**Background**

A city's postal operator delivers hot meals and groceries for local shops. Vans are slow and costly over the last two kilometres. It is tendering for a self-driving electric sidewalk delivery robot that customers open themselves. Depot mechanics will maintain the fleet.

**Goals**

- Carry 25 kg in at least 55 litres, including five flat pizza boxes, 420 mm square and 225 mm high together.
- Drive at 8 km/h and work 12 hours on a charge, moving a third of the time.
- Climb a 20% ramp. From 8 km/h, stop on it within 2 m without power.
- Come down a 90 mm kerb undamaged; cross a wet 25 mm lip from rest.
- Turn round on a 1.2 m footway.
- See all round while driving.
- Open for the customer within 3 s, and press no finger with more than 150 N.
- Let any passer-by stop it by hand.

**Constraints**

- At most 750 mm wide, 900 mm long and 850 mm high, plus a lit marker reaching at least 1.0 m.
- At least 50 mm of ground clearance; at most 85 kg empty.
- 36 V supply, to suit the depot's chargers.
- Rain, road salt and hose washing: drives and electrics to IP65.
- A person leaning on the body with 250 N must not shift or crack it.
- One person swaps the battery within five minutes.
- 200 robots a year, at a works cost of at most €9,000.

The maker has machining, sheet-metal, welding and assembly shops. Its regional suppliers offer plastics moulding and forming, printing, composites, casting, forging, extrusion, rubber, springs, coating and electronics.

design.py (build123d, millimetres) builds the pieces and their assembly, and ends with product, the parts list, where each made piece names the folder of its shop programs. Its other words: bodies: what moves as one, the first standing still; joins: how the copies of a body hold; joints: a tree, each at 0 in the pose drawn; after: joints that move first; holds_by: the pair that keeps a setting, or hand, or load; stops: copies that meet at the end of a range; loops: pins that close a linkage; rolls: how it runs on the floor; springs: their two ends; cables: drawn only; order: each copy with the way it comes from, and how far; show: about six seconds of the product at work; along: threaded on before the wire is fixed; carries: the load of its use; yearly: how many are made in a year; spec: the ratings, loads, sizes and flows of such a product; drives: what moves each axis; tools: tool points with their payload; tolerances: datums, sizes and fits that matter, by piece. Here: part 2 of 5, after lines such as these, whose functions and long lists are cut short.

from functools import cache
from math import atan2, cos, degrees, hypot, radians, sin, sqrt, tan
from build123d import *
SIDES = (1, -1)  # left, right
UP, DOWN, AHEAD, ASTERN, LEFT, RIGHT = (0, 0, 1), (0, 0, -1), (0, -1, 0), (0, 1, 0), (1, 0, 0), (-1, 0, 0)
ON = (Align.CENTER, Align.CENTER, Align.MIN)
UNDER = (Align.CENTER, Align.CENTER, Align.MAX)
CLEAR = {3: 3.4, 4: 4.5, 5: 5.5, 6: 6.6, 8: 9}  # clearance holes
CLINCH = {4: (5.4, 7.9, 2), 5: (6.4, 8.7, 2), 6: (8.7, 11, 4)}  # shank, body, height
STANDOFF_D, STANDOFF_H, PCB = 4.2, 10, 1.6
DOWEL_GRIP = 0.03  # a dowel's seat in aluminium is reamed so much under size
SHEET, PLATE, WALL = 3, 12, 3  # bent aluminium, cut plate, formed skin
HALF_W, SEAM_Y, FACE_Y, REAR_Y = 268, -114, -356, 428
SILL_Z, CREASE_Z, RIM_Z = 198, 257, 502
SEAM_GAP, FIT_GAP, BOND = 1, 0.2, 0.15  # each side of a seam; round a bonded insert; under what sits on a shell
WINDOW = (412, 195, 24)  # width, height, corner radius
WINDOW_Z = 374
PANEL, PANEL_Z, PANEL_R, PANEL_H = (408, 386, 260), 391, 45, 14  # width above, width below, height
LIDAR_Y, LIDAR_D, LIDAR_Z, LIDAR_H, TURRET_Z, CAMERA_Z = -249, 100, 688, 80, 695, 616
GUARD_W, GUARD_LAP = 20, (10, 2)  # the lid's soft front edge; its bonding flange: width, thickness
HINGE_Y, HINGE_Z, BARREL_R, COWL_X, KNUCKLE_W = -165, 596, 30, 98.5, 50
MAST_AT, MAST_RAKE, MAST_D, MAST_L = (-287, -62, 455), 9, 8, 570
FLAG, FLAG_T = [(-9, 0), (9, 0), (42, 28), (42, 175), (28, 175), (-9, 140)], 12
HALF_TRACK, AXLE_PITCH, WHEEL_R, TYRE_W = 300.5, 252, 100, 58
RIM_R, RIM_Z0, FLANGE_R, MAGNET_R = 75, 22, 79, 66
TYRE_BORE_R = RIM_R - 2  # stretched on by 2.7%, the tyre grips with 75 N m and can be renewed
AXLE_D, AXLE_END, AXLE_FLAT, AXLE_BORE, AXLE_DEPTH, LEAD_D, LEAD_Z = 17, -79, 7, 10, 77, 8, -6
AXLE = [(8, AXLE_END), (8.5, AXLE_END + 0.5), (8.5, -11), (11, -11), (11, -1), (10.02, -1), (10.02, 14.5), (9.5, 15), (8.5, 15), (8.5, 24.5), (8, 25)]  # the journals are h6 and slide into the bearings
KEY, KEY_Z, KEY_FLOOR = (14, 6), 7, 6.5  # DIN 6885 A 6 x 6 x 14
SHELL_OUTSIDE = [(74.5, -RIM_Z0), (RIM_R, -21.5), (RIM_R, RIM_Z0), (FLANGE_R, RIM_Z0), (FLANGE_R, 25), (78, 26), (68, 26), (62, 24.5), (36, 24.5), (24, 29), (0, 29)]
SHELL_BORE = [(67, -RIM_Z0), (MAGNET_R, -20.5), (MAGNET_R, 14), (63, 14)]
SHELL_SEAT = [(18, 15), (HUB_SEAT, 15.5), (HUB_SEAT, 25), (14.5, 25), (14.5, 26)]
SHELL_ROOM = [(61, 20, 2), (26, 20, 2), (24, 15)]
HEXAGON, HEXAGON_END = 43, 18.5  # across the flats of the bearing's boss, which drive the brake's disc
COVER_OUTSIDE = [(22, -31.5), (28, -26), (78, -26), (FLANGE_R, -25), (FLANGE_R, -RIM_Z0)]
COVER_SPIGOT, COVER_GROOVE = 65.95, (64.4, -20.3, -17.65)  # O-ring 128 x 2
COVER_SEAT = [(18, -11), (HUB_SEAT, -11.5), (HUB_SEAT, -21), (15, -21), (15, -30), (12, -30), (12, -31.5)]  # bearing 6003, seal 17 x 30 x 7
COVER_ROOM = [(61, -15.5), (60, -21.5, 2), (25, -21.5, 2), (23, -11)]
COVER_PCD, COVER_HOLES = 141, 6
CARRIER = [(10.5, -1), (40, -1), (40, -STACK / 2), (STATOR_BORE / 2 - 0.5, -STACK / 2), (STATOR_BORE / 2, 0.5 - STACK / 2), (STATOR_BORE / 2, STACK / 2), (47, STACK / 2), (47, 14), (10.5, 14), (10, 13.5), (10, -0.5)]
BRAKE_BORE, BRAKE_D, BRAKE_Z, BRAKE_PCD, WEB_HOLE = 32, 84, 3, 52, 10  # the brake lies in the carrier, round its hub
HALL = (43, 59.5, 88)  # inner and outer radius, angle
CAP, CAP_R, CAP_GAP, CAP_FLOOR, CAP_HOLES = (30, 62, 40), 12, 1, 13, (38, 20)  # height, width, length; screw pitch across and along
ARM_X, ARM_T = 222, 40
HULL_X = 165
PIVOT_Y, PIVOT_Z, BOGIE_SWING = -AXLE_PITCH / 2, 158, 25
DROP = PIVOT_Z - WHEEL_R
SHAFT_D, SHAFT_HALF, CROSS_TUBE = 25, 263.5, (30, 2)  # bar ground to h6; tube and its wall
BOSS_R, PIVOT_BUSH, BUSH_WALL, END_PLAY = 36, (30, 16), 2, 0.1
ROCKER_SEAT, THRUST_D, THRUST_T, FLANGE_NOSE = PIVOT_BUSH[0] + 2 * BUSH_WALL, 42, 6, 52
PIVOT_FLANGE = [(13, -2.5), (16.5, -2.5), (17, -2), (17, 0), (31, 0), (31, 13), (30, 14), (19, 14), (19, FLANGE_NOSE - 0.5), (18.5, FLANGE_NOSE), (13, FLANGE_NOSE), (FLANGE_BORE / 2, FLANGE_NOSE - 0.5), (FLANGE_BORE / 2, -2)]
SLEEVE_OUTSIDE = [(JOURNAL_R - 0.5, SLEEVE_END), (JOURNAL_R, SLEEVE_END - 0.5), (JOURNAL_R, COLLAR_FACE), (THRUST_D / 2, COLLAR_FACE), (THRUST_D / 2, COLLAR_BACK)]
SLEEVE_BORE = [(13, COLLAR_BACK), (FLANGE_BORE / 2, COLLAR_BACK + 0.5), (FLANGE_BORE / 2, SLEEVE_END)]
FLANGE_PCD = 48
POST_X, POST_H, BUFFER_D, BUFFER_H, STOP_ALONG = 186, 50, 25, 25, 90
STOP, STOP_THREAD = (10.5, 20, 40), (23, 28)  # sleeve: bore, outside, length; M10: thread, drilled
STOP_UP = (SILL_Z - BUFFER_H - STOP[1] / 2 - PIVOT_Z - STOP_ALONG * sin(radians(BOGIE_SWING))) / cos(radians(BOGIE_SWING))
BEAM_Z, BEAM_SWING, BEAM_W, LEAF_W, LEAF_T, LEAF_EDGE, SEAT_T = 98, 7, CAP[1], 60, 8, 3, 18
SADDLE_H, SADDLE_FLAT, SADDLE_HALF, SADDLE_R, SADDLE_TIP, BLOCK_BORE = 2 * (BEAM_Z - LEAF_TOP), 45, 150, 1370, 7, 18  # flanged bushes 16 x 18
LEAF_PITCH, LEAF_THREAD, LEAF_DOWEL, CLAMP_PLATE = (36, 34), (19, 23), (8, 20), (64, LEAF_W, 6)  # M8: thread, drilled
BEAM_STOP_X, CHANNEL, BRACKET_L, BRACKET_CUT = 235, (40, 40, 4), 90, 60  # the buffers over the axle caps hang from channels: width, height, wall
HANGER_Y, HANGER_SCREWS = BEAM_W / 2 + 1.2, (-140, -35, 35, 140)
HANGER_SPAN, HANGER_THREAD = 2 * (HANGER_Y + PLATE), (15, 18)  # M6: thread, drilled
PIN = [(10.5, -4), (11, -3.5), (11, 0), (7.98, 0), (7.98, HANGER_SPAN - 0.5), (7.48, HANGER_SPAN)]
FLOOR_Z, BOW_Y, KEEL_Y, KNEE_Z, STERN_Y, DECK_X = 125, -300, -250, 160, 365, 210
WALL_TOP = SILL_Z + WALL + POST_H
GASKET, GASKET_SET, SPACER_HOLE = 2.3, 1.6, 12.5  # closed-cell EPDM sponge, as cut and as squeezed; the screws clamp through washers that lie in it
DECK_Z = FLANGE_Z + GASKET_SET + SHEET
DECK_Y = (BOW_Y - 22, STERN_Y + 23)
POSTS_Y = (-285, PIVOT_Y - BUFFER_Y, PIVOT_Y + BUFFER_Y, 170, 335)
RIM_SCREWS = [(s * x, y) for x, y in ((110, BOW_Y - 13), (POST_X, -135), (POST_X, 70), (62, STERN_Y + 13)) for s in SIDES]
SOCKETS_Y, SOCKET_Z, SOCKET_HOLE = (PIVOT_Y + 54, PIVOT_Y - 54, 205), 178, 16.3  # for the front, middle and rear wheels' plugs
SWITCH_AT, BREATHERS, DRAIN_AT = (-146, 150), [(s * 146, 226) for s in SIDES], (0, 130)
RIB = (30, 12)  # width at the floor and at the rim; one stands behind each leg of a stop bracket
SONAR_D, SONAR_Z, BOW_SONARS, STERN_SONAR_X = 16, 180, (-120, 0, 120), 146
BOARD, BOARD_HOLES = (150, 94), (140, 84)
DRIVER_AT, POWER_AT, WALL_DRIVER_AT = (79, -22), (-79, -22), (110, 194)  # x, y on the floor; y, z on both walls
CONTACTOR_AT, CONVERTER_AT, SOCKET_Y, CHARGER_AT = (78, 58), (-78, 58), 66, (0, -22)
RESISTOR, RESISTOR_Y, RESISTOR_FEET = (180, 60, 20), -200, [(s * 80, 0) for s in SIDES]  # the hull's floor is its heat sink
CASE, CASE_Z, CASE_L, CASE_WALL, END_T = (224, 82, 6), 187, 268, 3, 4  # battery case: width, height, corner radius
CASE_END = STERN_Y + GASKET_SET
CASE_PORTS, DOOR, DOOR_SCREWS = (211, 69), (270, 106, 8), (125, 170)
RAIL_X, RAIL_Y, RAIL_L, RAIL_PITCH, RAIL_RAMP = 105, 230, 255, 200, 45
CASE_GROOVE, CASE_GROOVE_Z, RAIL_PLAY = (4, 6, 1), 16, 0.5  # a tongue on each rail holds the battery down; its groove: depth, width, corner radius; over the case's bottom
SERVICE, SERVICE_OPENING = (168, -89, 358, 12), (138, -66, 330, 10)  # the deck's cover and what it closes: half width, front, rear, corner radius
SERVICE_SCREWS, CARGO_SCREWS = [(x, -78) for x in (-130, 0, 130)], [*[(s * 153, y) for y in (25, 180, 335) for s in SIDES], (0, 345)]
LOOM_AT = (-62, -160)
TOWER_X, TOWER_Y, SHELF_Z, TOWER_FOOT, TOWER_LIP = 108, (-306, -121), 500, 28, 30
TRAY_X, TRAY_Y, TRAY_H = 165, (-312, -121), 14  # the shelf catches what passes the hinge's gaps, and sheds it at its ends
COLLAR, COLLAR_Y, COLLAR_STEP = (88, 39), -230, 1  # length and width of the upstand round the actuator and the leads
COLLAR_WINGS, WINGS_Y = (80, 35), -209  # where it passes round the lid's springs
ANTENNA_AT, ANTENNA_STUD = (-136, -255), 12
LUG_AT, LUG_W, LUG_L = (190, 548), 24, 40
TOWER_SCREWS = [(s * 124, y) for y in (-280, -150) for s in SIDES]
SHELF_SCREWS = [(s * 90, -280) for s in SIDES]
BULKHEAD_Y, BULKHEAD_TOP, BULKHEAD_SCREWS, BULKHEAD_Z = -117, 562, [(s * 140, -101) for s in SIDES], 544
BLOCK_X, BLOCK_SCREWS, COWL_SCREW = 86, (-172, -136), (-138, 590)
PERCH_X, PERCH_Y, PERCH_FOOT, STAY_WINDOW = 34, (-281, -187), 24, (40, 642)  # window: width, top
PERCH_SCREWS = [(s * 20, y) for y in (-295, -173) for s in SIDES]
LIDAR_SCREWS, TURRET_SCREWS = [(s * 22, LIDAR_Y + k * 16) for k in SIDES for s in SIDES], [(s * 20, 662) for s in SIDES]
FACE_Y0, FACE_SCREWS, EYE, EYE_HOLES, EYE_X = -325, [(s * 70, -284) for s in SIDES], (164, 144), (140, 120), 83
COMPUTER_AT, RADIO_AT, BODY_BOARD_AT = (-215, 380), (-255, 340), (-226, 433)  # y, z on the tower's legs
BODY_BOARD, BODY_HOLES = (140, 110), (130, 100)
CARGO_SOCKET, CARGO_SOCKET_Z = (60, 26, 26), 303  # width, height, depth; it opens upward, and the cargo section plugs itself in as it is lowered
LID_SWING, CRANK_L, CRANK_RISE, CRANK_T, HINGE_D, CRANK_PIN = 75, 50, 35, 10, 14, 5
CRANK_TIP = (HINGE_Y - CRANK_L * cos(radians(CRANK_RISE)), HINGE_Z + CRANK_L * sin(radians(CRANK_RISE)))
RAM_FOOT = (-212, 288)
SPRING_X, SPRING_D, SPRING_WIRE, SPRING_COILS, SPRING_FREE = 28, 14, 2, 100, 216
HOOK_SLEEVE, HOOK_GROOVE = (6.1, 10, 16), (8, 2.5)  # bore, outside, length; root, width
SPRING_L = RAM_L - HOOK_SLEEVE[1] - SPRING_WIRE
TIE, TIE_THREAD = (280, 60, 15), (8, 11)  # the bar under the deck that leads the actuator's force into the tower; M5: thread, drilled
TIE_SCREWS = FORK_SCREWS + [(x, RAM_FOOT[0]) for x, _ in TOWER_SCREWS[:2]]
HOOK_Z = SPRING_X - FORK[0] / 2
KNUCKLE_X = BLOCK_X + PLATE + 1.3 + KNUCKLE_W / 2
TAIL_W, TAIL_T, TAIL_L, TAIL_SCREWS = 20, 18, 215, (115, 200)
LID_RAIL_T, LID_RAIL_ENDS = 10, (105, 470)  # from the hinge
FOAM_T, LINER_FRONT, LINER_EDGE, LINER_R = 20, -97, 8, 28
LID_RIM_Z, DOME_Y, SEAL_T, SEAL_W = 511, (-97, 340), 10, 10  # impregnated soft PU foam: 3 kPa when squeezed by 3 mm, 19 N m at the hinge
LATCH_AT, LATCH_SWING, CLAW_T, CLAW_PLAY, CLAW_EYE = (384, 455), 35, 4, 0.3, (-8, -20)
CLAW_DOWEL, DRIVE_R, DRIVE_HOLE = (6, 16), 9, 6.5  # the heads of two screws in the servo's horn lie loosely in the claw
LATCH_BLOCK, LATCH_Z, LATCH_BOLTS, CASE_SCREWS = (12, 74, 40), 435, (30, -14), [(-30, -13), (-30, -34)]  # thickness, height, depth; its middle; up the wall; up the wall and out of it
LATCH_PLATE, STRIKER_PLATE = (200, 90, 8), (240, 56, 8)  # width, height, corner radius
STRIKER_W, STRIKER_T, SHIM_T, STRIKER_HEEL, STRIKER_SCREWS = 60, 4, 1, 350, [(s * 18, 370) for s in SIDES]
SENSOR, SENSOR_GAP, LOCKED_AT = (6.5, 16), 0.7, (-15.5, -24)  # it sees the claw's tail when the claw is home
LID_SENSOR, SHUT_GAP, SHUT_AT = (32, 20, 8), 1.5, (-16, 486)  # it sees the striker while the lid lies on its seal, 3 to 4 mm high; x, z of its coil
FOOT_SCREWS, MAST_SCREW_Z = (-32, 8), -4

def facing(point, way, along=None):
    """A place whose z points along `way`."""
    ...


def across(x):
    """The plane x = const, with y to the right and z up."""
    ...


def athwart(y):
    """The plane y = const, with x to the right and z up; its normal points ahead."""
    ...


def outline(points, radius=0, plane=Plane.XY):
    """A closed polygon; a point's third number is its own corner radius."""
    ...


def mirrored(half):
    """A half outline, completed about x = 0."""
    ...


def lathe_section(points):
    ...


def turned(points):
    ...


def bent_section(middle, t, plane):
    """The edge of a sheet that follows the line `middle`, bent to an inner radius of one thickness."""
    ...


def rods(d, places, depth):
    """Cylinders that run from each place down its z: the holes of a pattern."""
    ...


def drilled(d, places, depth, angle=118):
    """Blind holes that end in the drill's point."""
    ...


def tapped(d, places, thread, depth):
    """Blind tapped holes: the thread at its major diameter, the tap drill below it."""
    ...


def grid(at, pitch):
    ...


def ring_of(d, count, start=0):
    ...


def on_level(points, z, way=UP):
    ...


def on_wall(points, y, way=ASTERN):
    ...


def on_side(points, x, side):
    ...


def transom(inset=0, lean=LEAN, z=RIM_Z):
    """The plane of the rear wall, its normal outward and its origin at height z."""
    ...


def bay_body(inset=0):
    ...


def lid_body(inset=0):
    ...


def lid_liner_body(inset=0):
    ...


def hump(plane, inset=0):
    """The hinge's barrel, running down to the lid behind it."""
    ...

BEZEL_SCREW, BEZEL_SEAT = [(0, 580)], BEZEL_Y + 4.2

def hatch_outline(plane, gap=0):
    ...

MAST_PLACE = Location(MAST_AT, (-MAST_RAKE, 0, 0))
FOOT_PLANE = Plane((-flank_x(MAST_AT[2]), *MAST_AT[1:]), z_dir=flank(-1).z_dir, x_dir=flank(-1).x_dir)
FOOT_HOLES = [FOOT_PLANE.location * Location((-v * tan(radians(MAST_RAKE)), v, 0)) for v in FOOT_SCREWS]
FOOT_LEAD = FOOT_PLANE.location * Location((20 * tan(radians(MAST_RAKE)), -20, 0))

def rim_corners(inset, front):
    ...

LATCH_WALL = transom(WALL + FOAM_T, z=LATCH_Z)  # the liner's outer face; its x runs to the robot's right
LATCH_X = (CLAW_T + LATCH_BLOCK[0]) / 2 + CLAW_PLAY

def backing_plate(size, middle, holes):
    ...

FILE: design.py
def make_mast_foot():
    """The mast's socket on the right flank."""
    base = FOOT_PLANE.location * Location((12 * tan(radians(MAST_RAKE)), -12, 0), (0, 0, MAST_RAKE))
    with BuildPart() as part:
        for height, length, width in ((0, 76, 36), (18, 68, 27), (31, 52, 16)):
            with BuildSketch(Plane(base).offset(height)):
                SlotOverall(length, width, rotation=90)
        loft()
        add(rods(15, [MAST_PLACE * Pos(Z=30)], 55))
        add(rods(MAST_D + 0.1, [MAST_PLACE * Pos(Z=31)], 46), mode=Mode.SUBTRACT)
        add(rods(5, [MAST_PLACE], 24), mode=Mode.SUBTRACT)
        add(rods(5, [FOOT_LEAD * Pos(Z=25)], 26), mode=Mode.SUBTRACT)
        add(rods(3.3, [at * Pos(Z=12) for at in FOOT_HOLES], 13), mode=Mode.SUBTRACT)
        add(rods(2.3, [MAST_PLACE * facing((0, -20, MAST_SCREW_Z), AHEAD)], 20), mode=Mode.SUBTRACT)
    return part.part


FLAG_SOCKET, FLAG_SLOT = 30, (9, 96, 86)  # slot for the LED stick: width, length, middle
FLAG_HOLES = [(MAST_D + 0.1, FLAG_SOCKET), (5, FLAG_SOCKET + 14)]


def flag_outline():
    with BuildSketch() as sketch:
        add(outline(FLAG, 4))
        with Locations((4, FLAG_SLOT[2])):
            SlotOverall(FLAG_SLOT[1], FLAG_SLOT[0], rotation=90, mode=Mode.SUBTRACT)
    return sketch.sketch


def make_flag():
    with BuildPart() as part:
        extrude(flag_outline(), amount=FLAG_T / 2, both=True)
        for d, depth in FLAG_HOLES:
            add(drilled(d, [facing((0, 0, 0), AHEAD)], depth), mode=Mode.SUBTRACT)
    return part.part


# ======== Lid
def lid_notch(plane):
    """The lid's lower edge clears the rear panel."""
    return outline(mirrored([(PANEL[0] / 2 + 3, RIM_Z - 60, 0), (PANEL[0] / 2 + 3, PANEL_Z + PANEL[2] / 2 + 3, PANEL_R + 3)]), plane=plane)


LID_FRONT = SEAM_Y + SEAM_GAP + GUARD_W


def make_lid():
    with BuildPart() as part:
        add(lid_body())
        add(lid_body(WALL), mode=Mode.SUBTRACT)
        split(bisect_by=athwart(LID_FRONT), keep=Keep.BOTTOM)
        split(bisect_by=Plane.XY.offset(RIM_Z + SEAM_GAP), keep=Keep.TOP)
        extrude(lid_notch(athwart(REAR_Y + 5)), amount=30, mode=Mode.SUBTRACT)
    return part.part


def lid_band(front, rear, outer, inner, z):
    """A strip across the lid, between two depths and above z."""
    with BuildPart() as part:
        with Locations((0, (front + rear) / 2, z)):
            Box(640, rear - front, 200, align=ON)
        add(lid_body(outer), mode=Mode.INTERSECT)
        add(lid_body(inner), mode=Mode.SUBTRACT)
    return part.part


def make_finger_guard():
    """The lid's front edge is a soft lip, flush and white: the hard edge behind it stays 19 mm or more from cowl and nose at every angle."""
    lap, t = GUARD_LAP
    with BuildPart() as part:
        add(lid_band(SEAM_Y + SEAM_GAP, LID_FRONT, 0, WALL, RIM_Z + SEAM_GAP))
        add(lid_band(LID_FRONT - lap / 2, LID_FRONT + lap, WALL, WALL + t, LID_RIM_Z + WALL + t))
    return part.part


LID_SCREWS = [(s * KNUCKLE_X, HINGE_Y + y) for y in TAIL_SCREWS for s in SIDES]


def make_lid_liner():
    with BuildPart() as part:
        add(lid_liner_body())
        add(lid_liner_body(WALL), mode=Mode.SUBTRACT)
        split(bisect_by=athwart(SEAM_Y + SEAM_GAP), keep=Keep.BOTTOM)
        split(bisect_by=Plane.XY.offset(RIM_Z + SEAM_GAP), keep=Keep.TOP)
        add(rods(7, on_level(LID_SCREWS, HINGE_Z), 40), mode=Mode.SUBTRACT)
        add(rods(CLEAR[5], on_level(STRIKER_SCREWS, LID_RIM_Z + 5), 10), mode=Mode.SUBTRACT)
    return part.part


SEAL_OUTSIDE, SEAL_INSIDE = [rim_corners(LINER_EDGE + inset, SEAM_Y + inset) for inset in (2, 2 + SEAL_W)]


def make_lid_seal():
    with BuildPart() as part:
        with BuildSketch():
            add(outline(SEAL_OUTSIDE))
            add(outline(SEAL_INSIDE), mode=Mode.SUBTRACT)
        extrude(amount=SEAL_T)
    return part.part


def knuckle_outline(plane=Plane.XY):
    """x runs astern from the hinge, y up. Returns barrel and tail."""
    rear = BULKHEAD_Y - HINGE_Y
    with BuildSketch(plane) as barrel:
        add(hump(Plane.XY).moved(Pos(-HINGE_Y, -HINGE_Z)))
        add(outline([(0, -BARREL_R), (rear, -BARREL_R), (rear, -2), (0, -2)]))
    with BuildSketch(plane) as tail:
        add(outline([(0, -BARREL_R), (TAIL_L, -BARREL_R, 3), (TAIL_L, TAIL_T - BARREL_R, 3), (rear, TAIL_T - BARREL_R, 7.5), (rear, -3), (0, -3)]))
    return barrel.sketch, tail.sketch


def make_knuckle():
    barrel, tail = knuckle_outline()
    with BuildPart() as part:
        extrude(barrel, amount=KNUCKLE_W / 2, both=True)
        extrude(tail, amount=TAIL_W / 2, both=True)
        Hole(HINGE_D / 2)
        add(rods(8, [facing((-BARREL_R - 1, 0, 0), (-1, 0, 0))], BARREL_R), mode=Mode.SUBTRACT)  # M8 set screw
        add(rods(6, on_wall([(x, 0) for x in TAIL_SCREWS], -BARREL_R, AHEAD), TAIL_T), mode=Mode.SUBTRACT)
    return part.part


LID_RAIL_HOLES = on_level([(0, y) for y in TAIL_SCREWS], LID_RAIL_T)


def make_lid_rail():
    """Carries the lid on from the knuckle's tail towards its rear wall; y runs astern from the hinge."""
    front, rear = LID_RAIL_ENDS
    with BuildPart() as part:
        with Locations((0, (front + rear) / 2)):
            Box(TAIL_W, rear - front, LID_RAIL_T, align=ON)
        add(rods(CLEAR[6], LID_RAIL_HOLES, LID_RAIL_T), mode=Mode.SUBTRACT)
    return part.part


HINGE_HALF, HINGE_FLAT, HINGE_RUN = KNUCKLE_X + KNUCKLE_W / 2, 5, HINGE_D - 0.04


def make_hinge_shaft():
    """Along z; its flats face +x."""
    r = HINGE_RUN / 2
    with BuildPart() as part:
        revolve(lathe_section([(0, -HINGE_HALF), (r - 0.5, -HINGE_HALF), (r, 0.5 - HINGE_HALF), (r, HINGE_HALF - 0.5), (r - 0.5, HINGE_HALF), (0, HINGE_HALF)]), Axis.Z)
        with Locations(*[(HINGE_FLAT, 0, s * KNUCKLE_X) for s in SIDES]):
            Box(5, 20, 14, align=(Align.MIN, Align.CENTER, Align.CENTER), mode=Mode.SUBTRACT)
        add(rods(CRANK_PIN, [facing((0, 10, 0), ASTERN)], 20), mode=Mode.SUBTRACT)
    return part.part


CRANK_EYE = (HINGE_Y - CRANK_TIP[0], CRANK_TIP[1] - HINGE_Z)


def crank_outline():
    """x runs ahead from the hinge, y up."""
    with BuildSketch() as sketch:
        Circle(12)
        with Locations(CRANK_EYE):
            Circle(8)
        make_hull()
        Circle(HINGE_D / 2, mode=Mode.SUBTRACT)
        with Locations(CRANK_EYE):
            Circle(3, mode=Mode.SUBTRACT)
    return sketch.sketch


def make_crank():
    with BuildPart() as part:
        extrude(crank_outline(), amount=CRANK_T / 2, both=True)
        add(rods(CRANK_PIN, [facing((0, 20, 0), ASTERN)], 40), mode=Mode.SUBTRACT)
    return part.part


BLOCK_REAR = BULKHEAD_Y - SHEET
BLOCK_TAPS = [  # thread, places, its depth, drilled depth
    (6, on_wall([(y, 0) for y in BLOCK_SCREWS], SHELF_Z, AHEAD), 14, 17),
    (5, [facing((BLOCK_REAR, BULKHEAD_Z, 0), (1, 0, 0))], 11, 14),
    (4, on_wall([(COWL_SCREW[0], 0)], COWL_SCREW[1]), 10, 13),
]


def hinge_block_outline():
    """x is the robot's y, y its z."""
    with BuildSketch() as sketch:
        notch = [(BLOCK_REAR - 8, SHELF_Z), (BLOCK_REAR - 8, SHELF_Z + TRAY_H + 2, 2), (BLOCK_REAR, SHELF_Z + TRAY_H + 2)]  # for the shelf's rear flange
        add(outline([(HINGE_Y - 17, SHELF_Z), *notch, (BLOCK_REAR, COWL_SCREW[1], 3), (HINGE_Y + 17, COWL_SCREW[1], 2), (HINGE_Y + 17, HINGE_Z + 17, 16), (HINGE_Y - 17, HINGE_Z + 17, 16)]))
        with Locations((HINGE_Y, HINGE_Z)):
            Circle(HINGE_D / 2 + 1, mode=Mode.SUBTRACT)  # flanged bush 14 x 16
    return sketch.sketch


def make_hinge_block():
    with BuildPart() as part:
        extrude(hinge_block_outline(), amount=PLATE / 2, both=True)
        for tap in BLOCK_TAPS:
            add(tapped(*tap), mode=Mode.SUBTRACT)
    return part.part


def make_hook_sleeve():
    """On the actuator's pins, outside its eyes; a spring's hook lies in the groove."""
    (bore, outside, length), (root, width) = HOOK_SLEEVE, HOOK_GROOVE
    with BuildPart() as part:
        add(sleeve(bore, outside, length))
        with Locations((0, 0, HOOK_Z)):
            Cylinder(outside / 2, width, mode=Mode.SUBTRACT)
            Cylinder(root / 2, width)
        Hole(bore / 2)
    return part.part


def make_lid_spring():
    return sleeve(SPRING_D - 2 * SPRING_WIRE, SPRING_D, SPRING_L)


STRIKER_TOP = LID_RIM_Z - SHIM_T
STRIKER_LINE = [(STRIKER_HEEL, STRIKER_TOP - STRIKER_T / 2), (LATCH_AT[0], STRIKER_TOP - STRIKER_T / 2), (LATCH_AT[0], LATCH_AT[1] + 23)]


def make_striker():
    with BuildPart() as part:
        extrude(bent_section(STRIKER_LINE, STRIKER_T, across(0)), amount=STRIKER_W / 2, both=True)
        fillet(part.edges().filter_by(Axis.Y).group_by(Axis.Z)[0], 3)
        add(rods(CLEAR[5], on_level(STRIKER_SCREWS, STRIKER_TOP), STRIKER_T), mode=Mode.SUBTRACT)
        with BuildSketch(athwart(LATCH_AT[0])):
            with Locations((0, LATCH_AT[1] + 35.5)):
                RectangleRounded(12, 13, 2)
        extrude(amount=STRIKER_T, both=True, mode=Mode.SUBTRACT)
    return part.part


def make_striker_shim():
    """None, one or two set the striker's height."""
    with BuildPart() as part:
        extrude(plate_outline((STRIKER_W / 2, STRIKER_HEEL, LATCH_AT[0] - 1.5 * STRIKER_T, 2), CLEAR[5], STRIKER_SCREWS), amount=SHIM_T)
    return part.part


def make_striker_plate():
    """Bonded on the lid liner's flange, it spreads the striker's pull."""
    return backing_plate(STRIKER_PLATE, (0, LATCH_AT[0] - 10), [(CLINCH[5][0], STRIKER_SCREWS)])


CLAW_BORE = CLAW_DOWEL[0] + 0.1


def make_claw():
    """x runs astern from its dowel, y up. The ramp under its tip finds the striker up to 6.5 mm high and draws it down; the release cord's nipple lies in its tail."""
    with BuildPart() as part:
        with BuildSketch():
            add(outline([(-18, -31, 3), (-8, -31, 3), (11, -6, 9), (11, 14, 8), (-6, 19, 3), (-6, 29.2, 1), (5, 29.2, 11), (12.5, 33.5, 0.5), (12.5, 36.5, 1), (-5, 41, 3), (-18, 38, 4)]))
            for d, points in ((CLAW_BORE, [(0, 0)]), (DRIVE_HOLE, [(0, k * DRIVE_R) for k in SIDES]), (4, [CLAW_EYE])):
                with Locations(*points):
                    Circle(d / 2, mode=Mode.SUBTRACT)
            with Locations(CLAW_EYE):
                Rectangle(15, 2, align=(Align.MIN, Align.CENTER), mode=Mode.SUBTRACT)
        extrude(amount=CLAW_T / 2, both=True)
    return part.part


LATCH_BLOCK_AT = LATCH_WALL.location * Pos(-LATCH_X, 0, 0)
DOWEL_POINT = tuple(LATCH_WALL.to_local_coords(Vector(0, *LATCH_AT)))[1:]
DOWEL_HOLE, CASE_HOLES = [on_side(points, -LATCH_BLOCK[0] / 2, -1) for points in ([DOWEL_POINT], CASE_SCREWS)]
BOLT_HOLES = on_level([(0, v) for v in LATCH_BOLTS], -WALL - LATCH_BLOCK[2], DOWN)


def make_latch_block():
    """In the axes of the liner's wall; it carries the claw's dowel and the servo's case."""
    t, _, depth = LATCH_BLOCK
    with BuildPart() as part:
        with Locations((0, 0, -WALL)):
            Box(*LATCH_BLOCK, align=UNDER)
        for d, places, length in ((CLAW_DOWEL[0] - DOWEL_GRIP, DOWEL_HOLE, t), (CLEAR[4], CASE_HOLES, t), (CLEAR[5], BOLT_HOLES, depth)):
            add(rods(d, places, length), mode=Mode.SUBTRACT)
    return part.part


CLAW_ROOM = CLAW_T / 2 + CLAW_PLAY
SERVO_X = -17 - CLAW_ROOM
SERVO_HOLES = grid((LATCH_AT[0], LATCH_AT[1] - 10.1), (10, 49.5))
LID_SENSOR_AT = facing((SHUT_AT[0], LATCH_AT[0] - STRIKER_T / 2 - SHUT_GAP, SHUT_AT[1]), ASTERN, RIGHT)
SENSOR_AT = facing((-CLAW_T / 2 - SENSOR_GAP, *[a + b for a, b in zip(LATCH_AT, LOCKED_AT)]), LEFT)


def make_latch_case():
    """Holds the servo and the two sensors beside the claw."""
    y, z = LATCH_AT
    front = y - 30
    with BuildPart() as part:
        extrude(outline([(front, z - 56, 6), (y + 30, z - 56), (y + 30, z + 20), (front, z + 20)], plane=across(-50)), amount=50 + CLAW_ROOM)
        split(bisect_by=transom(2 * WALL + FOAM_T + CLAW_PLAY), keep=Keep.BOTTOM)
        for x0, x1 in ((-47.5, SERVO_X - 8), (SERVO_X, CLAW_ROOM)):
            extrude(outline([(front + 2.5, z - 40), (y + 30, z - 40), (y + 30, z + 20), (front + 2.5, z + 20)], plane=across(x0)), amount=x1 - x0, mode=Mode.SUBTRACT)
        with Locations((SERVO_X - 4, front, z + 20)):
            Box(12, LID_SENSOR_AT.position.Y - CLAW_PLAY - front, SHUT_AT[1] + LID_SENSOR[1] / 2 - z - 20, align=(Align.CENTER, Align.MIN, Align.MIN))
        add(LID_SENSOR_AT * make_lid_sensor(), mode=Mode.SUBTRACT)
        add(rods(10, [SENSOR_AT * Pos(Z=-CLAW_PLAY)], SENSOR[1] + 1))
        add(rods(SENSOR[0] + 0.1, [SENSOR_AT], 25), mode=Mode.SUBTRACT)
        with Locations((SERVO_X - 4, y, z - 10.1)):
            Box(8, 20.5, 41, mode=Mode.SUBTRACT)  # standard servo
        with Locations((0, front, z - 4)):
            Box(CLAW_T + 3, 10, 30, align=ON, mode=Mode.SUBTRACT)
        add(rods(2.8, on_side(SERVO_HOLES, SERVO_X, 1), 8), mode=Mode.SUBTRACT)
        add(rods(3.3, [LATCH_BLOCK_AT * at for at in CASE_HOLES], 27), mode=Mode.SUBTRACT)
    return part.part


# ======== Motor wheel
def make_tyre():
    half = [(FLANGE_R + 1, RIM_Z0), (82, 27), (87, TYRE_W / 2), (94, 25), (98.5, 14)]
    with BuildPart() as part:
        with BuildSketch(Plane.XZ):
            with BuildLine():
                Spline(*half, (WHEEL_R, 0), *[(r, -z) for r, z in half[::-1]])
                Polyline((FLANGE_R + 1, -RIM_Z0), (TYRE_BORE_R, -RIM_Z0), (TYRE_BORE_R, RIM_Z0), (FLANGE_R + 1, RIM_Z0))
            make_face()
        revolve(axis=Axis.Z)
    return part.part


def make_hub_shell():
    with BuildPart() as part:
        revolve(lathe_section([*SHELL_OUTSIDE, (0, 26), *SHELL_SEAT[::-1], *SHELL_ROOM[::-1], *SHELL_BORE[::-1]]), Axis.Z)
        with BuildSketch(Plane.XY.offset(HEXAGON_END)):
            Circle(BRAKE_D / 2)
            RegularPolygon(HEXAGON / 2, 6, major_radius=False, mode=Mode.SUBTRACT)
        extrude(amount=-5, mode=Mode.SUBTRACT)
        add(tapped(4, on_level(ring_of(COVER_PCD, COVER_HOLES), -RIM_Z0, DOWN), 10, 13), mode=Mode.SUBTRACT)
    return part.part


def make_hub_cover():
    root, z0, z1 = COVER_GROOVE
    spigot = [(COVER_SPIGOT, -RIM_Z0), (COVER_SPIGOT, z0), (root, z0), (root, z1), (COVER_SPIGOT, z1), (COVER_SPIGOT, -16), (COVER_SPIGOT - 0.5, -15.5)]
    with BuildPart() as part:
        revolve(lathe_section([*COVER_OUTSIDE, *spigot, *COVER_ROOM, *COVER_SEAT]), Axis.Z)
        add(rods(CLEAR[4], on_level(ring_of(COVER_PCD, COVER_HOLES), -RIM_Z0), 5), mode=Mode.SUBTRACT)
    return part.part


def make_axle():
    with BuildPart() as part:
        revolve(lathe_section([(0, AXLE_END), *AXLE, (0, AXLE[-1][1])]), Axis.Z)
        add(drilled(AXLE_BORE, [facing((0, 0, AXLE_END), DOWN)], AXLE_DEPTH, 140), mode=Mode.SUBTRACT)
        with Locations((AXLE_FLAT, 0, AXLE_END)):
            Box(5, 20, CAP[2] + 1, align=(Align.MIN, Align.CENTER, Align.MIN), mode=Mode.SUBTRACT)
        with BuildSketch(across(KEY_FLOOR)):
            with Locations((0, KEY_Z)):
                SlotOverall(*KEY, rotation=90)
        extrude(amount=5, mode=Mode.SUBTRACT)
        add(rods(LEAD_D, [facing((12, 0, LEAD_Z), (1, 0, 0))], 12), mode=Mode.SUBTRACT)
    return part.part


KEYWAY_TO = 12.8  # DIN 6885
BRAKE_FEET, WEB_HOLES, BRAKE_POCKET = ring_of(BRAKE_PCD, 3, 60), ring_of(BRAKE_PCD, 3), BRAKE_D + 1


def make_stator_carrier():
    with BuildPart() as part:
        revolve(lathe_section(CARRIER), Axis.Z)
        with BuildSketch(Plane.XY.offset(BRAKE_Z)):
            Circle(BRAKE_POCKET / 2)
            Circle(BRAKE_BORE / 2, mode=Mode.SUBTRACT)
        extrude(amount=20, mode=Mode.SUBTRACT)
        chamfer([e for e in part.edges().filter_by(GeomType.CIRCLE).group_by(Axis.Z)[-1] if abs(2 * e.radius - BRAKE_BORE) < 0.1], 0.5)
        Box(KEYWAY_TO, KEY[1], 40, align=(Align.MIN, Align.CENTER, Align.CENTER), mode=Mode.SUBTRACT)
        for d, points in ((CLEAR[3], BRAKE_FEET), (WEB_HOLE, WEB_HOLES)):
            with Locations(*points):
                Hole(d / 2)
    return part.part


def make_hall_board():
    with BuildPart() as part:
        with BuildSketch():
            Circle(HALL[1])
            Circle(HALL[0], mode=Mode.SUBTRACT)
            add(outline([(0, 0), *[(70, k * 70 * tan(radians(HALL[2] / 2))) for k in (-1, 1)]]), mode=Mode.INTERSECT)
        extrude(amount=PCB)
    return part.part


def cap_outline():
    groove = AXLE_D / 2 + 0.5
    return outline([(CAP_GAP, -CAP[1] / 2, 1), (CAP[0], -CAP[1] / 2, CAP_R), (CAP[0], CAP[1] / 2, CAP_R), (CAP_GAP, CAP[1] / 2, 1), (CAP_GAP, groove, 1), (AXLE_FLAT, groove, 1), (AXLE_FLAT, -groove, 1), (CAP_GAP, -groove, 1)])


def make_axle_cap():
    with BuildPart() as part:
        extrude(cap_outline(), amount=CAP[2] / 2, both=True)
        with Locations(*on_side(grid((0, 0), CAP_HOLES), CAP[0], 1)):
            CounterBoreHole(CLEAR[6] / 2, 5.5, CAP[0] - CAP_FLOOR)
    return part.part


# ======== Suspension
ROCKER_POCKET = ((54, -21), (72, -30), 22, 32)  # from, to, width, depth
STOPS = [(s * STOP_ALONG, STOP_UP) for s in SIDES]


def rocker_outline():
    end, top, foot = AXLE_PITCH / 2, CAP[1] / 2 - DROP, -CAP[1] / 2 - DROP
    with BuildSketch() as sketch:
        add(outline(mirrored([(10, -20), (94, -64, 12), (102, foot, 6), (end, foot, 1), (end, top, 1), (110, top, 12), (20, 20)])))
        Circle(BOSS_R)
        fillet([v for v in sketch.vertices() if abs(hypot(v.X, v.Y) - BOSS_R) < 0.01 and abs(v.X) > 1 and abs(v.Y) > 1], 12)
        with Locations(*[(s * end, -DROP) for s in SIDES]):
            Circle(AXLE_D / 2, mode=Mode.SUBTRACT)
    return sketch.sketch


def rocker_pockets(plane=Plane.XY):
    (x0, y0), (x1, y1), width, _ = ROCKER_POCKET
    with BuildSketch(plane) as sketch:
        for s in SIDES:
            with Locations((s * (x0 + x1) / 2, (y0 + y1) / 2)):
                SlotCenterToCenter(hypot(x1 - x0, y1 - y0), width, rotation=s * degrees(atan2(y1 - y0, x1 - x0)))
    return sketch.sketch


def rocker_cap_holes(side):
    return [facing((side * AXLE_PITCH / 2, y, z), (side, 0, 0)) for y, z in grid((-DROP, ARM_T / 2), CAP_HOLES)]


def make_rocker():
    """x runs along the robot, y up, z outward."""
    r = ROCKER_SEAT / 2
    with BuildPart() as part:
        extrude(rocker_outline(), amount=ARM_T)
        revolve(lathe_section([(0, 0), (r + 1, 0), (r, 1), (r, ARM_T - 1), (r + 1, ARM_T), (0, ARM_T)]), Axis.Z, mode=Mode.SUBTRACT)
        extrude(rocker_pockets(Plane.XY.offset(ARM_T)), amount=-ROCKER_POCKET[3], mode=Mode.SUBTRACT)
        add(tapped(10, on_level(STOPS, 0, DOWN), *STOP_THREAD), mode=Mode.SUBTRACT)
        for side in SIDES:
            add(tapped(6, rocker_cap_holes(side), 14, 17), mode=Mode.SUBTRACT)
    return part.part


def sleeve(bore, outside, length):
    with BuildPart() as part:
        Cylinder(outside / 2, length, align=ON)
        Hole(bore / 2)
    return part.part


def make_pivot_sleeve():
    """The bushes run on it; the shaft's end screw clamps it between the flange and the thrust washer."""
    return turned([*SLEEVE_OUTSIDE, *SLEEVE_BORE])


def make_thrust_washer():
    """It spans the sleeve's bore, clear of the shaft. The end screws are set to 30 N m, with threadlocker."""
    return sleeve(10.5, THRUST_D, THRUST_T)


def make_pivot_flange():
    with BuildPart() as part:
        revolve(lathe_section(PIVOT_FLANGE), Axis.Z)
        add(rods(6, on_level(ring_of(FLANGE_PCD, 4, 45), 14), 14), mode=Mode.SUBTRACT)
    return part.part


TUBE_L = 2 * (HULL_X + PIVOT_FLANGE[0][1])


def make_cross_tube():
    """Stands between the two flanges, so that the shaft's end screws clamp through metal."""
    d, wall = CROSS_TUBE
    return sleeve(d - 2 * wall, d, TUBE_L)


END_THREAD = (20, 25)  # M10: thread, drilled

def make_pivot_shaft():
    r = SHAFT_D / 2
    with BuildPart() as part:
        revolve(lathe_section([(0, -SHAFT_HALF), (r - 1, -SHAFT_HALF), (r, 1 - SHAFT_HALF), (r, SHAFT_HALF - 1), (r - 1, SHAFT_HALF), (0, SHAFT_HALF)]), Axis.Z)
        add(tapped(10, [facing((0, 0, s * SHAFT_HALF), (0, 0, s)) for s in SIDES], *END_THREAD), mode=Mode.SUBTRACT)
    return part.part


SEAT_X = ARM_X + ARM_T / 2
SEAT_BOLTS = [p for s in SIDES for p in grid((s * SEAT_X, 0), CAP_HOLES[::-1])]
LEAF_SCREWS, LEAF_DOWELS = grid((0, 0), LEAF_PITCH), [(s * LEAF_PITCH[0] / 2, 0) for s in SIDES]
LEAF_HOLES = [(CLEAR[6], SEAT_BOLTS), (CLEAR[8], LEAF_SCREWS), (LEAF_DOWEL[0] + 0.02, LEAF_DOWELS)]  # 8 F7 for the dowels, which take the axle's yaw


def make_rear_beam():
    """The leaf, of rolled flat with round edges. Its holes lie where it is clamped; it is drawn without its sag."""
    with BuildPart() as part:
        Box(2 * (ARM_X + ARM_T), LEAF_W, LEAF_T, align=ON)
        fillet(part.edges().filter_by(Axis.X), LEAF_EDGE)
        for d, points in LEAF_HOLES:
            add(rods(d, on_level(points, LEAF_T), LEAF_T), mode=Mode.SUBTRACT)
    return part.part


def make_clamp_plate():
    """Under the leaf; it spreads the screws' force and keeps the dowels in."""
    length, width, t = CLAMP_PLATE
    with BuildPart() as part:
        extrude(plate_outline((length / 2, -width / 2, width / 2, 6), CLEAR[8], LEAF_SCREWS), amount=t)
    return part.part


BLOCK_FEET, BLOCK_DOWELS = [on_wall(points, -SADDLE_H / 2, AHEAD) for points in (LEAF_SCREWS, LEAF_DOWELS)]
DOWEL_DEPTH = LEAF_DOWEL[1] - LEAF_T + 2


def saddle_outline():
    top, rise = SADDLE_H / 2, SADDLE_R - sqrt(SADDLE_R ** 2 - (SADDLE_HALF - SADDLE_FLAT) ** 2)
    with BuildSketch() as sketch:
        add(outline(mirrored([(SADDLE_HALF, -top), (SADDLE_HALF, rise + SADDLE_TIP - top, 3), (60, 4, 30), (30, top, 20)])))
        for s in SIDES:
            with BuildLine():
                RadiusArc((s * SADDLE_FLAT, -top), (s * SADDLE_HALF, rise - top), -s * SADDLE_R)
                Polyline((s * SADDLE_HALF, rise - top), (s * SADDLE_HALF, -top), (s * SADDLE_FLAT, -top))
            make_face(mode=Mode.SUBTRACT)
        fillet([v for v in sketch.vertices() if abs(v.Y + top - rise) < 0.01], 2)
    return sketch.sketch


def make_pivot_block():
    """About the pin, which lies along z; y is up. The leaf is clamped to its flat, and rolls onto its curved arms as it bends."""
    with BuildPart() as part:
        extrude(saddle_outline(), amount=BEAM_W / 2, both=True)
        Hole(BLOCK_BORE / 2)
        add(tapped(8, BLOCK_FEET, *LEAF_THREAD), mode=Mode.SUBTRACT)
        add(drilled(LEAF_DOWEL[0] - DOWEL_GRIP, BLOCK_DOWELS, DOWEL_DEPTH), mode=Mode.SUBTRACT)
    return part.part


BRACKET_HOLE = Pos(BEAM_STOP_X - HULL_X, 0, 0)


def channel_section():
    """The back lies on y = 0, the legs hang down."""
    width, height, wall = CHANNEL
    return mirrored([(width / 2, 0), (width / 2, -height), (width / 2 - wall, -height), (width / 2 - wall, -wall)])


def make_stop_bracket():
    """Welded on the hull's wall, it reaches out along x; the buffer hangs under its back."""
    with BuildPart() as part:
        extrude(outline(channel_section(), plane=across(0)), amount=BRACKET_L)
        split(bisect_by=Plane((BRACKET_L, 0, 0), z_dir=(cos(radians(BRACKET_CUT)), 0, -sin(radians(BRACKET_CUT)))), keep=Keep.BOTTOM)
        add(rods(CLEAR[6], [BRACKET_HOLE], CHANNEL[2]), mode=Mode.SUBTRACT)
    return part.part


def seat_outline():
    with BuildSketch() as sketch:
        add(outline([(0, -CAP[1] / 2), (0, CAP[1] / 2), (-SEAT_T, CAP[1] / 2), (-SEAT_T, -CAP[1] / 2)], 1))
        Circle(AXLE_D / 2, mode=Mode.SUBTRACT)
    return sketch.sketch


SEAT_HOLES = on_side(grid((0, 0), CAP_HOLES), 0, 1)


def make_axle_seat():
    """Lies between the leaf and a rear axle, in the wheel's own axes; the cap's bolts pass through all three."""
    with BuildPart() as part:
        extrude(seat_outline(), amount=CAP[2] / 2, both=True)
        add(rods(CLEAR[6], SEAT_HOLES, SEAT_T), mode=Mode.SUBTRACT)
    return part.part


def hanger_outline():
    top = FLOOR_Z - BEAM_Z
    with BuildSketch() as sketch:
        add(outline(mirrored([(18, -17, 20), (150, top - 24, 5), (150, top, 1)])))
        Circle(8, mode=Mode.SUBTRACT)
    return sketch.sketch


def make_hanger():
    with BuildPart() as part:
        extrude(hanger_outline(), amount=PLATE / 2, both=True)
        add(tapped(6, on_wall([(x, 0) for x in HANGER_SCREWS], FLOOR_Z - BEAM_Z), *HANGER_THREAD), mode=Mode.SUBTRACT)
    return part.part


def make_beam_pin():
    with BuildPart() as part:
        revolve(lathe_section([(0, PIN[0][1]), *PIN, (0, HANGER_SPAN)]), Axis.Z)
        add(tapped(10, [Pos(Z=HANGER_SPAN)], *END_THREAD), mode=Mode.SUBTRACT)
    return part.part


# ======== Hull and deck
DECK_SCREWS = [(s * POST_X, y) for y in POSTS_Y for s in SIDES]
FLANGE_HOLES = [(PIVOT_Y + y, PIVOT_Z + z) for y, z in ring_of(FLANGE_PCD, 4, 45)]
HANGER_HOLES = [(x, AXLE_PITCH + k * (HANGER_Y + PLATE / 2)) for k in SIDES for x in HANGER_SCREWS]
RAIL_HOLES = grid((0, RAIL_Y), (2 * RAIL_X, RAIL_PITCH))
BOARD_POSTS, WALL_POSTS = grid(DRIVER_AT, BOARD_HOLES) + grid(POWER_AT, BOARD_HOLES), grid(WALL_DRIVER_AT, BOARD_HOLES)
UNIT_HOLES = [(x + s * 24, y) for x, y in (CONTACTOR_AT, CONVERTER_AT, (0, SOCKET_Y)) for s in SIDES] + [(x, RESISTOR_Y) for x, _ in RESISTOR_FEET]
CHARGER_HOLES = grid(CHARGER_AT, (110, 60))
CHARGER_LEAD = (CHARGER_AT[0], CHARGER_AT[1] + 15)
PAN_LINE = mirrored([(HULL_X - SHEET / 2, WALL_TOP), (HULL_X - SHEET / 2, FLOOR_Z + SHEET / 2)])
BOW_LINE = [(KEEL_Y - 1, FLOOR_Z + 2), (BOW_Y + SHEET / 2, KNEE_Z), (BOW_Y + SHEET / 2, WALL_TOP)]
STERN_LINE = [(STERN_Y - SHEET / 2, FLOOR_Z + SHEET), (STERN_Y - SHEET / 2, WALL_TOP)]


def make_hull_pan():
    bend = FLOOR_Z + 2 * SHEET
    with BuildPart() as part:
        extrude(bent_section(PAN_LINE, SHEET, athwart(STERN_Y)), amount=STERN_Y - BOW_Y)
        extrude(outline([(KEEL_Y, FLOOR_Z), (KEEL_Y, bend), (KEEL_Y - 10, bend), (BOW_Y, KNEE_Z - 2), (BOW_Y, FLOOR_Z)], plane=across(0)), amount=DECK_X, both=True, mode=Mode.SUBTRACT)
        for d, points in ((CLEAR[6], HANGER_HOLES), (CLEAR[4], RAIL_HOLES + UNIT_HOLES + CHARGER_HOLES), (SOCKET_HOLE, [DRAIN_AT]), (STANDOFF_D, BOARD_POSTS), (10, [CHARGER_LEAD])):
            add(rods(d, on_level(points, FLOOR_Z + SHEET), SHEET), mode=Mode.SUBTRACT)
        for d, points in ((34.3, [(PIVOT_Y, PIVOT_Z)]), (CLEAR[6], FLANGE_HOLES), (STANDOFF_D, WALL_POSTS), (SOCKET_HOLE, [(y, SOCKET_Z) for y in SOCKETS_Y])):
            add(rods(d, on_side(points, HULL_X, 1), 2 * HULL_X), mode=Mode.SUBTRACT)
    return part.part


def make_hull_rib():
    """x runs inboard from the wall, y up from the floor; its cut corner clears the bend and lets water by."""
    (foot, head), height = RIB, WALL_TOP - FLOOR_Z - SHEET
    with BuildPart() as part:
        extrude(outline([(8, 0), (foot, 0), (foot, height / 2, 40), (head, height - 6), (0, height - 6), (0, 8)]), amount=SHEET)
    return part.part


def make_bow():
    with BuildPart() as part:
        extrude(bent_section(BOW_LINE, SHEET, across(0)), amount=HULL_X - SHEET, both=True)
        add(rods(SONAR_D, on_wall([(x, SONAR_Z) for x in BOW_SONARS], BOW_Y, AHEAD), SHEET), mode=Mode.SUBTRACT)
    return part.part


def door_opening(plane=Plane.XY):
    return outline(mirrored([(CASE[0] / 2 + 2, CASE_Z + k * (CASE[1] / 2 + 2)) for k in (-1, 1)]), CASE[2], plane)


DOOR_HOLES = [(s * DOOR_SCREWS[0], DOOR_SCREWS[1]) for s in SIDES]


def make_stern():
    with BuildPart() as part:
        extrude(bent_section(STERN_LINE, SHEET, across(0)), amount=HULL_X - SHEET, both=True)
        fillet(part.edges().filter_by(Axis.Y).group_by(Axis.Z)[0], SHEET + 0.5)
        extrude(door_opening(athwart(STERN_Y)), amount=SHEET, mode=Mode.SUBTRACT)
        add(rods(CLINCH[6][0], on_wall(DOOR_HOLES, STERN_Y), SHEET), mode=Mode.SUBTRACT)
        add(rods(SONAR_D, on_wall([(s * STERN_SONAR_X, SONAR_Z) for s in SIDES], STERN_Y), SHEET), mode=Mode.SUBTRACT)
        add(rods(SOCKET_HOLE, on_wall([SWITCH_AT, *BREATHERS], STERN_Y), SHEET), mode=Mode.SUBTRACT)
    return part.part


def plate_corners(half_width, front, rear, radius):
    return mirrored([(half_width, front, radius), (half_width, rear, radius)])


DECK, HULL_MOUTH = (DECK_X, *DECK_Y, 12), (HULL_X, BOW_Y, STERN_Y, 6)


def plate_outline(size, d=0, holes=()):
    with BuildSketch() as sketch:
        add(outline(plate_corners(*size)))
        if holes:
            with Locations(*holes):
                Circle(d / 2, mode=Mode.SUBTRACT)
    return sketch.sketch


def make_hull_rim():
    """One flat ring, welded all round on the walls: the gasket's land is unbroken at the corners."""
    with BuildPart() as part:
        with BuildSketch():
            add(plate_outline(DECK, CLEAR[6], DECK_SCREWS))
            add(plate_outline((HULL_X - SHEET, BOW_Y + SHEET, STERN_Y - SHEET, 2)), mode=Mode.SUBTRACT)
            with Locations(*RIM_SCREWS):
                Circle(CLINCH[6][0] / 2, mode=Mode.SUBTRACT)
        extrude(amount=SHEET)
    return part.part


DECK_NUTS, SERVICE_NUTS = TOWER_SCREWS + FACE_SCREWS + BULKHEAD_SCREWS, SERVICE_SCREWS + CARGO_SCREWS


def make_deck():
    with BuildPart() as part:
        with BuildSketch():
            add(plate_outline(DECK, CLEAR[6], DECK_SCREWS + RIM_SCREWS))
            add(plate_outline(SERVICE_OPENING), mode=Mode.SUBTRACT)
            for d, points in ((CLINCH[5][0], DECK_NUTS), (CLINCH[6][0], SERVICE_NUTS), (CLEAR[5], TIE_SCREWS), (SOCKET_HOLE, [LOOM_AT])):
                with Locations(*points):
                    Circle(d / 2, mode=Mode.SUBTRACT)
        extrude(amount=SHEET)
    return part.part


def make_deck_gasket():
    with BuildPart() as part:
        with BuildSketch():
            add(plate_outline(DECK, SPACER_HOLE, DECK_SCREWS + RIM_SCREWS))
            add(plate_outline(HULL_MOUTH), mode=Mode.SUBTRACT)
        extrude(amount=GASKET)
    return part.part


def make_service_cover():
    """Bears the cargo section; under it lie the drivers, the power board, the contactor and the converter."""
    with BuildPart() as part:
        extrude(plate_outline(SERVICE, CLEAR[6], SERVICE_NUTS), amount=SHEET)
    return part.part


def make_service_gasket():
    with BuildPart() as part:
        with BuildSketch():
            add(plate_outline(SERVICE, SPACER_HOLE, SERVICE_NUTS))
            add(plate_outline(SERVICE_OPENING), mode=Mode.SUBTRACT)
        extrude(amount=GASKET)
    return part.part


TIE_HOLES = on_level([(x, y - RAM_FOOT[0]) for x, y in TIE_SCREWS], 0)


def make_tie_bar():
    """About the middle of its top."""
    with BuildPart() as part:
        Box(*TIE, align=UNDER)
        add(tapped(5, TIE_HOLES, *TIE_THREAD), mode=Mode.SUBTRACT)
    return part.part


# ======== Battery
PORTS = grid((0, 0), CASE_PORTS)


def case_grooves(wall=0):
    """The grooves in both flanks, or the wall round them."""
    depth, width, radius = CASE_GROOVE
    with BuildSketch() as sketch:
        with Locations(*[(s * CASE[0] / 2, CASE_GROOVE_Z - CASE[1] / 2) for s in SIDES]):
            RectangleRounded(2 * (depth + wall), width + 2 * wall, radius + wall)
    return sketch.sketch


def case_outline():
    with BuildSketch() as sketch:
        RectangleRounded(*CASE)
        add(case_grooves(), mode=Mode.SUBTRACT)
        with BuildSketch(mode=Mode.SUBTRACT):
            Rectangle(CASE[0] - 2 * CASE_WALL, CASE[1] - 2 * CASE_WALL)
            add(case_grooves(CASE_WALL), mode=Mode.SUBTRACT)
            with Locations(*PORTS):
                RectangleRounded(9, 9, 3, mode=Mode.SUBTRACT)
    return sketch.sketch


def make_battery_case():
    """An extrusion along z."""
    with BuildPart() as part:
        extrude(case_outline(), amount=CASE_L)
        add(tapped(4, on_level(PORTS, CASE_L) + on_level(PORTS, 0, DOWN), 14, 17), mode=Mode.SUBTRACT)
    return part.part


PLUG_HOLES = [(s * 24, -14) for s in SIDES]


def make_battery_end():
    with BuildPart() as part:
        with BuildSketch():
            RectangleRounded(*CASE)
            add(case_grooves(), mode=Mode.SUBTRACT)
            with Locations(*PORTS, *PLUG_HOLES):
                Circle(CLEAR[4] / 2, mode=Mode.SUBTRACT)
            with Locations((0, PLUG_HOLES[0][1])):
                SlotOverall(28, 12, mode=Mode.SUBTRACT)
        extrude(amount=END_T)
    return part.part


def door_outline(d):
    with BuildSketch() as sketch:
        RectangleRounded(*DOOR)
        with Locations(*[(x, z - CASE_Z) for x, z in DOOR_HOLES]):
            Circle(d / 2, mode=Mode.SUBTRACT)
    return sketch.sketch


def make_battery_door():
    with BuildPart() as part:
        with BuildSketch():
            add(door_outline(CLEAR[6]))
            with Locations(*PORTS):
                Circle(CLEAR[4] / 2, mode=Mode.SUBTRACT)
        extrude(amount=END_T)
    return part.part


def make_door_gasket():
    with BuildPart() as part:
        with BuildSketch():
            add(door_outline(SPACER_HOLE))
            RectangleRounded(*CASE, mode=Mode.SUBTRACT)
        extrude(amount=GASKET)
    return part.part


HATCH_HOLES = [(s * CASE_PORTS[0] / 2, CASE_Z + CASE_PORTS[1] / 2) for s in SIDES]


def make_hatch():
    """The white end of the battery drawer; the hollow under it is the grip."""
    face = CASE_END + END_T
    with BuildPart() as part:
        extrude(hatch_outline(athwart(face)), amount=-60)
        add(bay_body(), mode=Mode.INTERSECT)
        with BuildPart(mode=Mode.SUBTRACT):
            extrude(hatch_outline(athwart(face + WALL), -WALL), amount=-60)
            add(bay_body(WALL), mode=Mode.INTERSECT)
        with Locations((0, face + WALL + 11, SILL_Z)):
            Box(110, 22, 36, mode=Mode.SUBTRACT)
        add(rods(CLEAR[4], on_wall(HATCH_HOLES, face, AHEAD), WALL), mode=Mode.SUBTRACT)
        add(rods(8.5, on_wall(HATCH_HOLES, face + WALL, AHEAD), 60), mode=Mode.SUBTRACT)
    return part.part


RAIL = (18, CASE_Z - CASE[1] / 2 - FLOOR_Z - SHEET, 6)  # width and height of the bed, lip
RAIL_LIP = CASE[0] / 2 + RAIL_PLAY - RAIL_X
TONGUE_TOP, TONGUE_UNDER = [RAIL[1] + CASE_GROOVE_Z + k * (CASE_GROOVE[1] / 2 - RAIL_PLAY) for k in SIDES]
TONGUE = [(RAIL[2], TONGUE_TOP), (-CASE_GROOVE[0], TONGUE_TOP), (-CASE_GROOVE[0], TONGUE_UNDER), (0, TONGUE_UNDER)]
RAIL_SECTION = [(RAIL_LIP + x, z) for x, z in ((-RAIL[0], 0), (RAIL[2], 0), *TONGUE, (0, RAIL[1]), (-RAIL[0], RAIL[1]))]


def make_battery_rail():
    """About its screws' line, the lip toward +x. Its ends are ramps: the battery rides up onto the bed before it meets the tongue."""
    with BuildPart() as part:
        extrude(lathe_section(RAIL_SECTION), amount=RAIL_L / 2, both=True)
        for k in SIDES:
            split(bisect_by=Plane((0, k * RAIL_L / 2, 0), z_dir=(0, k * cos(radians(RAIL_RAMP)), sin(radians(RAIL_RAMP)))), keep=Keep.BOTTOM)
        add(rods(3.3, on_level([(0, k * RAIL_PITCH / 2) for k in SIDES], RAIL[1]), RAIL[1]), mode=Mode.SUBTRACT)
    return part.part


# ======== Nose frame
BLOCK_HOLES = [(s * (BLOCK_X + PLATE / 2), y) for s in SIDES for y in BLOCK_SCREWS]
COMPUTER_HOLES = grid(COMPUTER_AT, (90, 90))
RADIO_HOLES = [(RADIO_AT[0], RADIO_AT[1] + k * 24) for k in SIDES]
BODY_POSTS = grid(BODY_BOARD_AT, BODY_HOLES)
LEG_PORT, GROMMET_D = (-140, 455), 20
FOOT_Z = DECK_Z + SHEET / 2
LEG_LINE = [(TOWER_X + TOWER_FOOT, FOOT_Z), (TOWER_X - SHEET / 2, FOOT_Z), (TOWER_X - SHEET / 2, SHELF_Z - 1.5 * SHEET), (TOWER_X - TOWER_LIP, SHELF_Z - 1.5 * SHEET)]
TRAY_LINE = [(y, SHELF_Z + z) for y, way in ((TRAY_Y[0] + SHEET / 2, 1), (TRAY_Y[1] - SHEET / 2, -1)) for z in (TRAY_H, -SHEET / 2)[::way]]
PERCH_LINE = [(PERCH_Y[0] + y, z) for y, z in ((-PERCH_FOOT, SHELF_Z + SHEET / 2), (SHEET / 2, SHELF_Z + SHEET / 2), (SHEET / 2, LIDAR_Z - SHEET / 2), (80, LIDAR_Z - SHEET / 2))]
STAY_LINE = [(PERCH_Y[1] - y, z) for y, z in ((-PERCH_FOOT, SHELF_Z + SHEET / 2), (SHEET / 2, SHELF_Z + SHEET / 2), (SHEET / 2, LIDAR_Z - 1.5 * SHEET), (54, LIDAR_Z - 1.5 * SHEET))]
BULKHEAD_LINE = [(BULKHEAD_Y - SHEET / 2, BULKHEAD_TOP), (BULKHEAD_Y - SHEET / 2, FOOT_Z), (BULKHEAD_Y + 26, FOOT_Z)]
FACE_TOP = WINDOW_Z + WINDOW[1] / 2 - 2
FACE_LINE = [(FACE_Y0 - SHEET / 2, FACE_TOP), (FACE_Y0 - SHEET / 2, FOOT_Z), (FACE_SCREWS[0][1] + 10, FOOT_Z)]


def leg_line(side):
    return [(side * x, z) for x, z in LEG_LINE]


def tower_leg(side, holes):
    with BuildPart() as part:
        extrude(bent_section(leg_line(side), SHEET, athwart(TOWER_Y[1])), amount=TOWER_Y[1] - TOWER_Y[0])
        add(rods(CLEAR[5], on_level(TOWER_SCREWS + TIE_SCREWS, DECK_Z + SHEET), SHEET), mode=Mode.SUBTRACT)
        for d, points in ((CLEAR[6], BLOCK_HOLES), (CLEAR[5], SHELF_SCREWS)):
            add(rods(d, on_level(points, SHELF_Z - SHEET), SHEET), mode=Mode.SUBTRACT)
        for d, points in (*holes, (GROMMET_D, [LEG_PORT])):
            add(rods(d, on_side(points, side * TOWER_X, side), SHEET), mode=Mode.SUBTRACT)
    return part.part


def make_left_leg():
    return tower_leg(1, [(CLEAR[4], COMPUTER_HOLES)])


def make_right_leg():
    return tower_leg(-1, [(CLEAR[4], RADIO_HOLES), (STANDOFF_D, BODY_POSTS)])


def collar_outline(z, inset=0):
    with BuildSketch(Plane.XY.offset(z)) as sketch:
        with Locations((0, COLLAR_Y)):
            SlotOverall(COLLAR[0] - 2 * inset, COLLAR[1] - 2 * inset, rotation=90)
        with Locations((0, WINGS_Y)):
            RectangleRounded(*[size - 2 * inset for size in COLLAR_WINGS], 8 - inset)
    return sketch.sketch


def make_shelf():
    with BuildPart() as part:
        extrude(bent_section(TRAY_LINE, SHEET, across(0)), amount=TRAY_X, both=True)
        for d, points in ((CLEAR[6], BLOCK_HOLES), (CLINCH[5][0], SHELF_SCREWS), (CLEAR[5], PERCH_SCREWS), (ANTENNA_STUD + 0.3, [ANTENNA_AT])):
            add(rods(d, on_level(points, SHELF_Z), SHEET), mode=Mode.SUBTRACT)
        extrude(collar_outline(SHELF_Z, COLLAR_STEP - FIT_GAP), amount=-SHEET, mode=Mode.SUBTRACT)
    return part.part


def make_shelf_collar():
    """Keeps the water on the shelf out of its opening, and the leads off the opening's edge."""
    with BuildPart() as part:
        extrude(collar_outline(0), amount=TRAY_H)
        extrude(collar_outline(0, COLLAR_STEP), amount=-SHEET - 1)
        extrude(collar_outline(0, COLLAR_STEP + 1.5), amount=TRAY_H, both=True, mode=Mode.SUBTRACT)
    return part.part


def perch_leg(line):
    with BuildPart() as part:
        extrude(bent_section(line, SHEET, across(0)), amount=PERCH_X, both=True)
        add(rods(CLINCH[5][0], on_level(PERCH_SCREWS, SHELF_Z + SHEET), SHEET), mode=Mode.SUBTRACT)
        for d, points in ((CLEAR[4], LIDAR_SCREWS), (12, [(0, LIDAR_Y)])):
            add(rods(d, on_level(points, LIDAR_Z), 2 * SHEET), mode=Mode.SUBTRACT)
    return part.part


def make_lidar_perch():
    with BuildPart() as part:
        add(perch_leg(PERCH_LINE))
        for d, points in ((GROMMET_D, [(0, CAMERA_Z)]), (CLINCH[4][0], BEZEL_SCREW)):
            add(rods(d, on_wall(points, PERCH_Y[0], AHEAD), SHEET), mode=Mode.SUBTRACT)
    return part.part


def make_perch_stay():
    """The crank reaches through its window, which runs on round the bend to clear the collar."""
    with BuildPart() as part:
        add(perch_leg(STAY_LINE))
        add(rods(CLINCH[4][0], on_wall(TURRET_SCREWS, PERCH_Y[1]), SHEET), mode=Mode.SUBTRACT)
        extrude(outline(mirrored([(STAY_WINDOW[0] / 2, SHELF_Z - 10), (STAY_WINDOW[0] / 2, STAY_WINDOW[1])]), 6, athwart(PERCH_Y[1] + 5)), amount=10, mode=Mode.SUBTRACT)
    return part.part


CARGO_SOCKET_HOLES, LUG_HOLES = [(s * 24, CARGO_SOCKET_Z) for s in SIDES], [(s * LUG_AT[0], LUG_AT[1]) for s in SIDES]
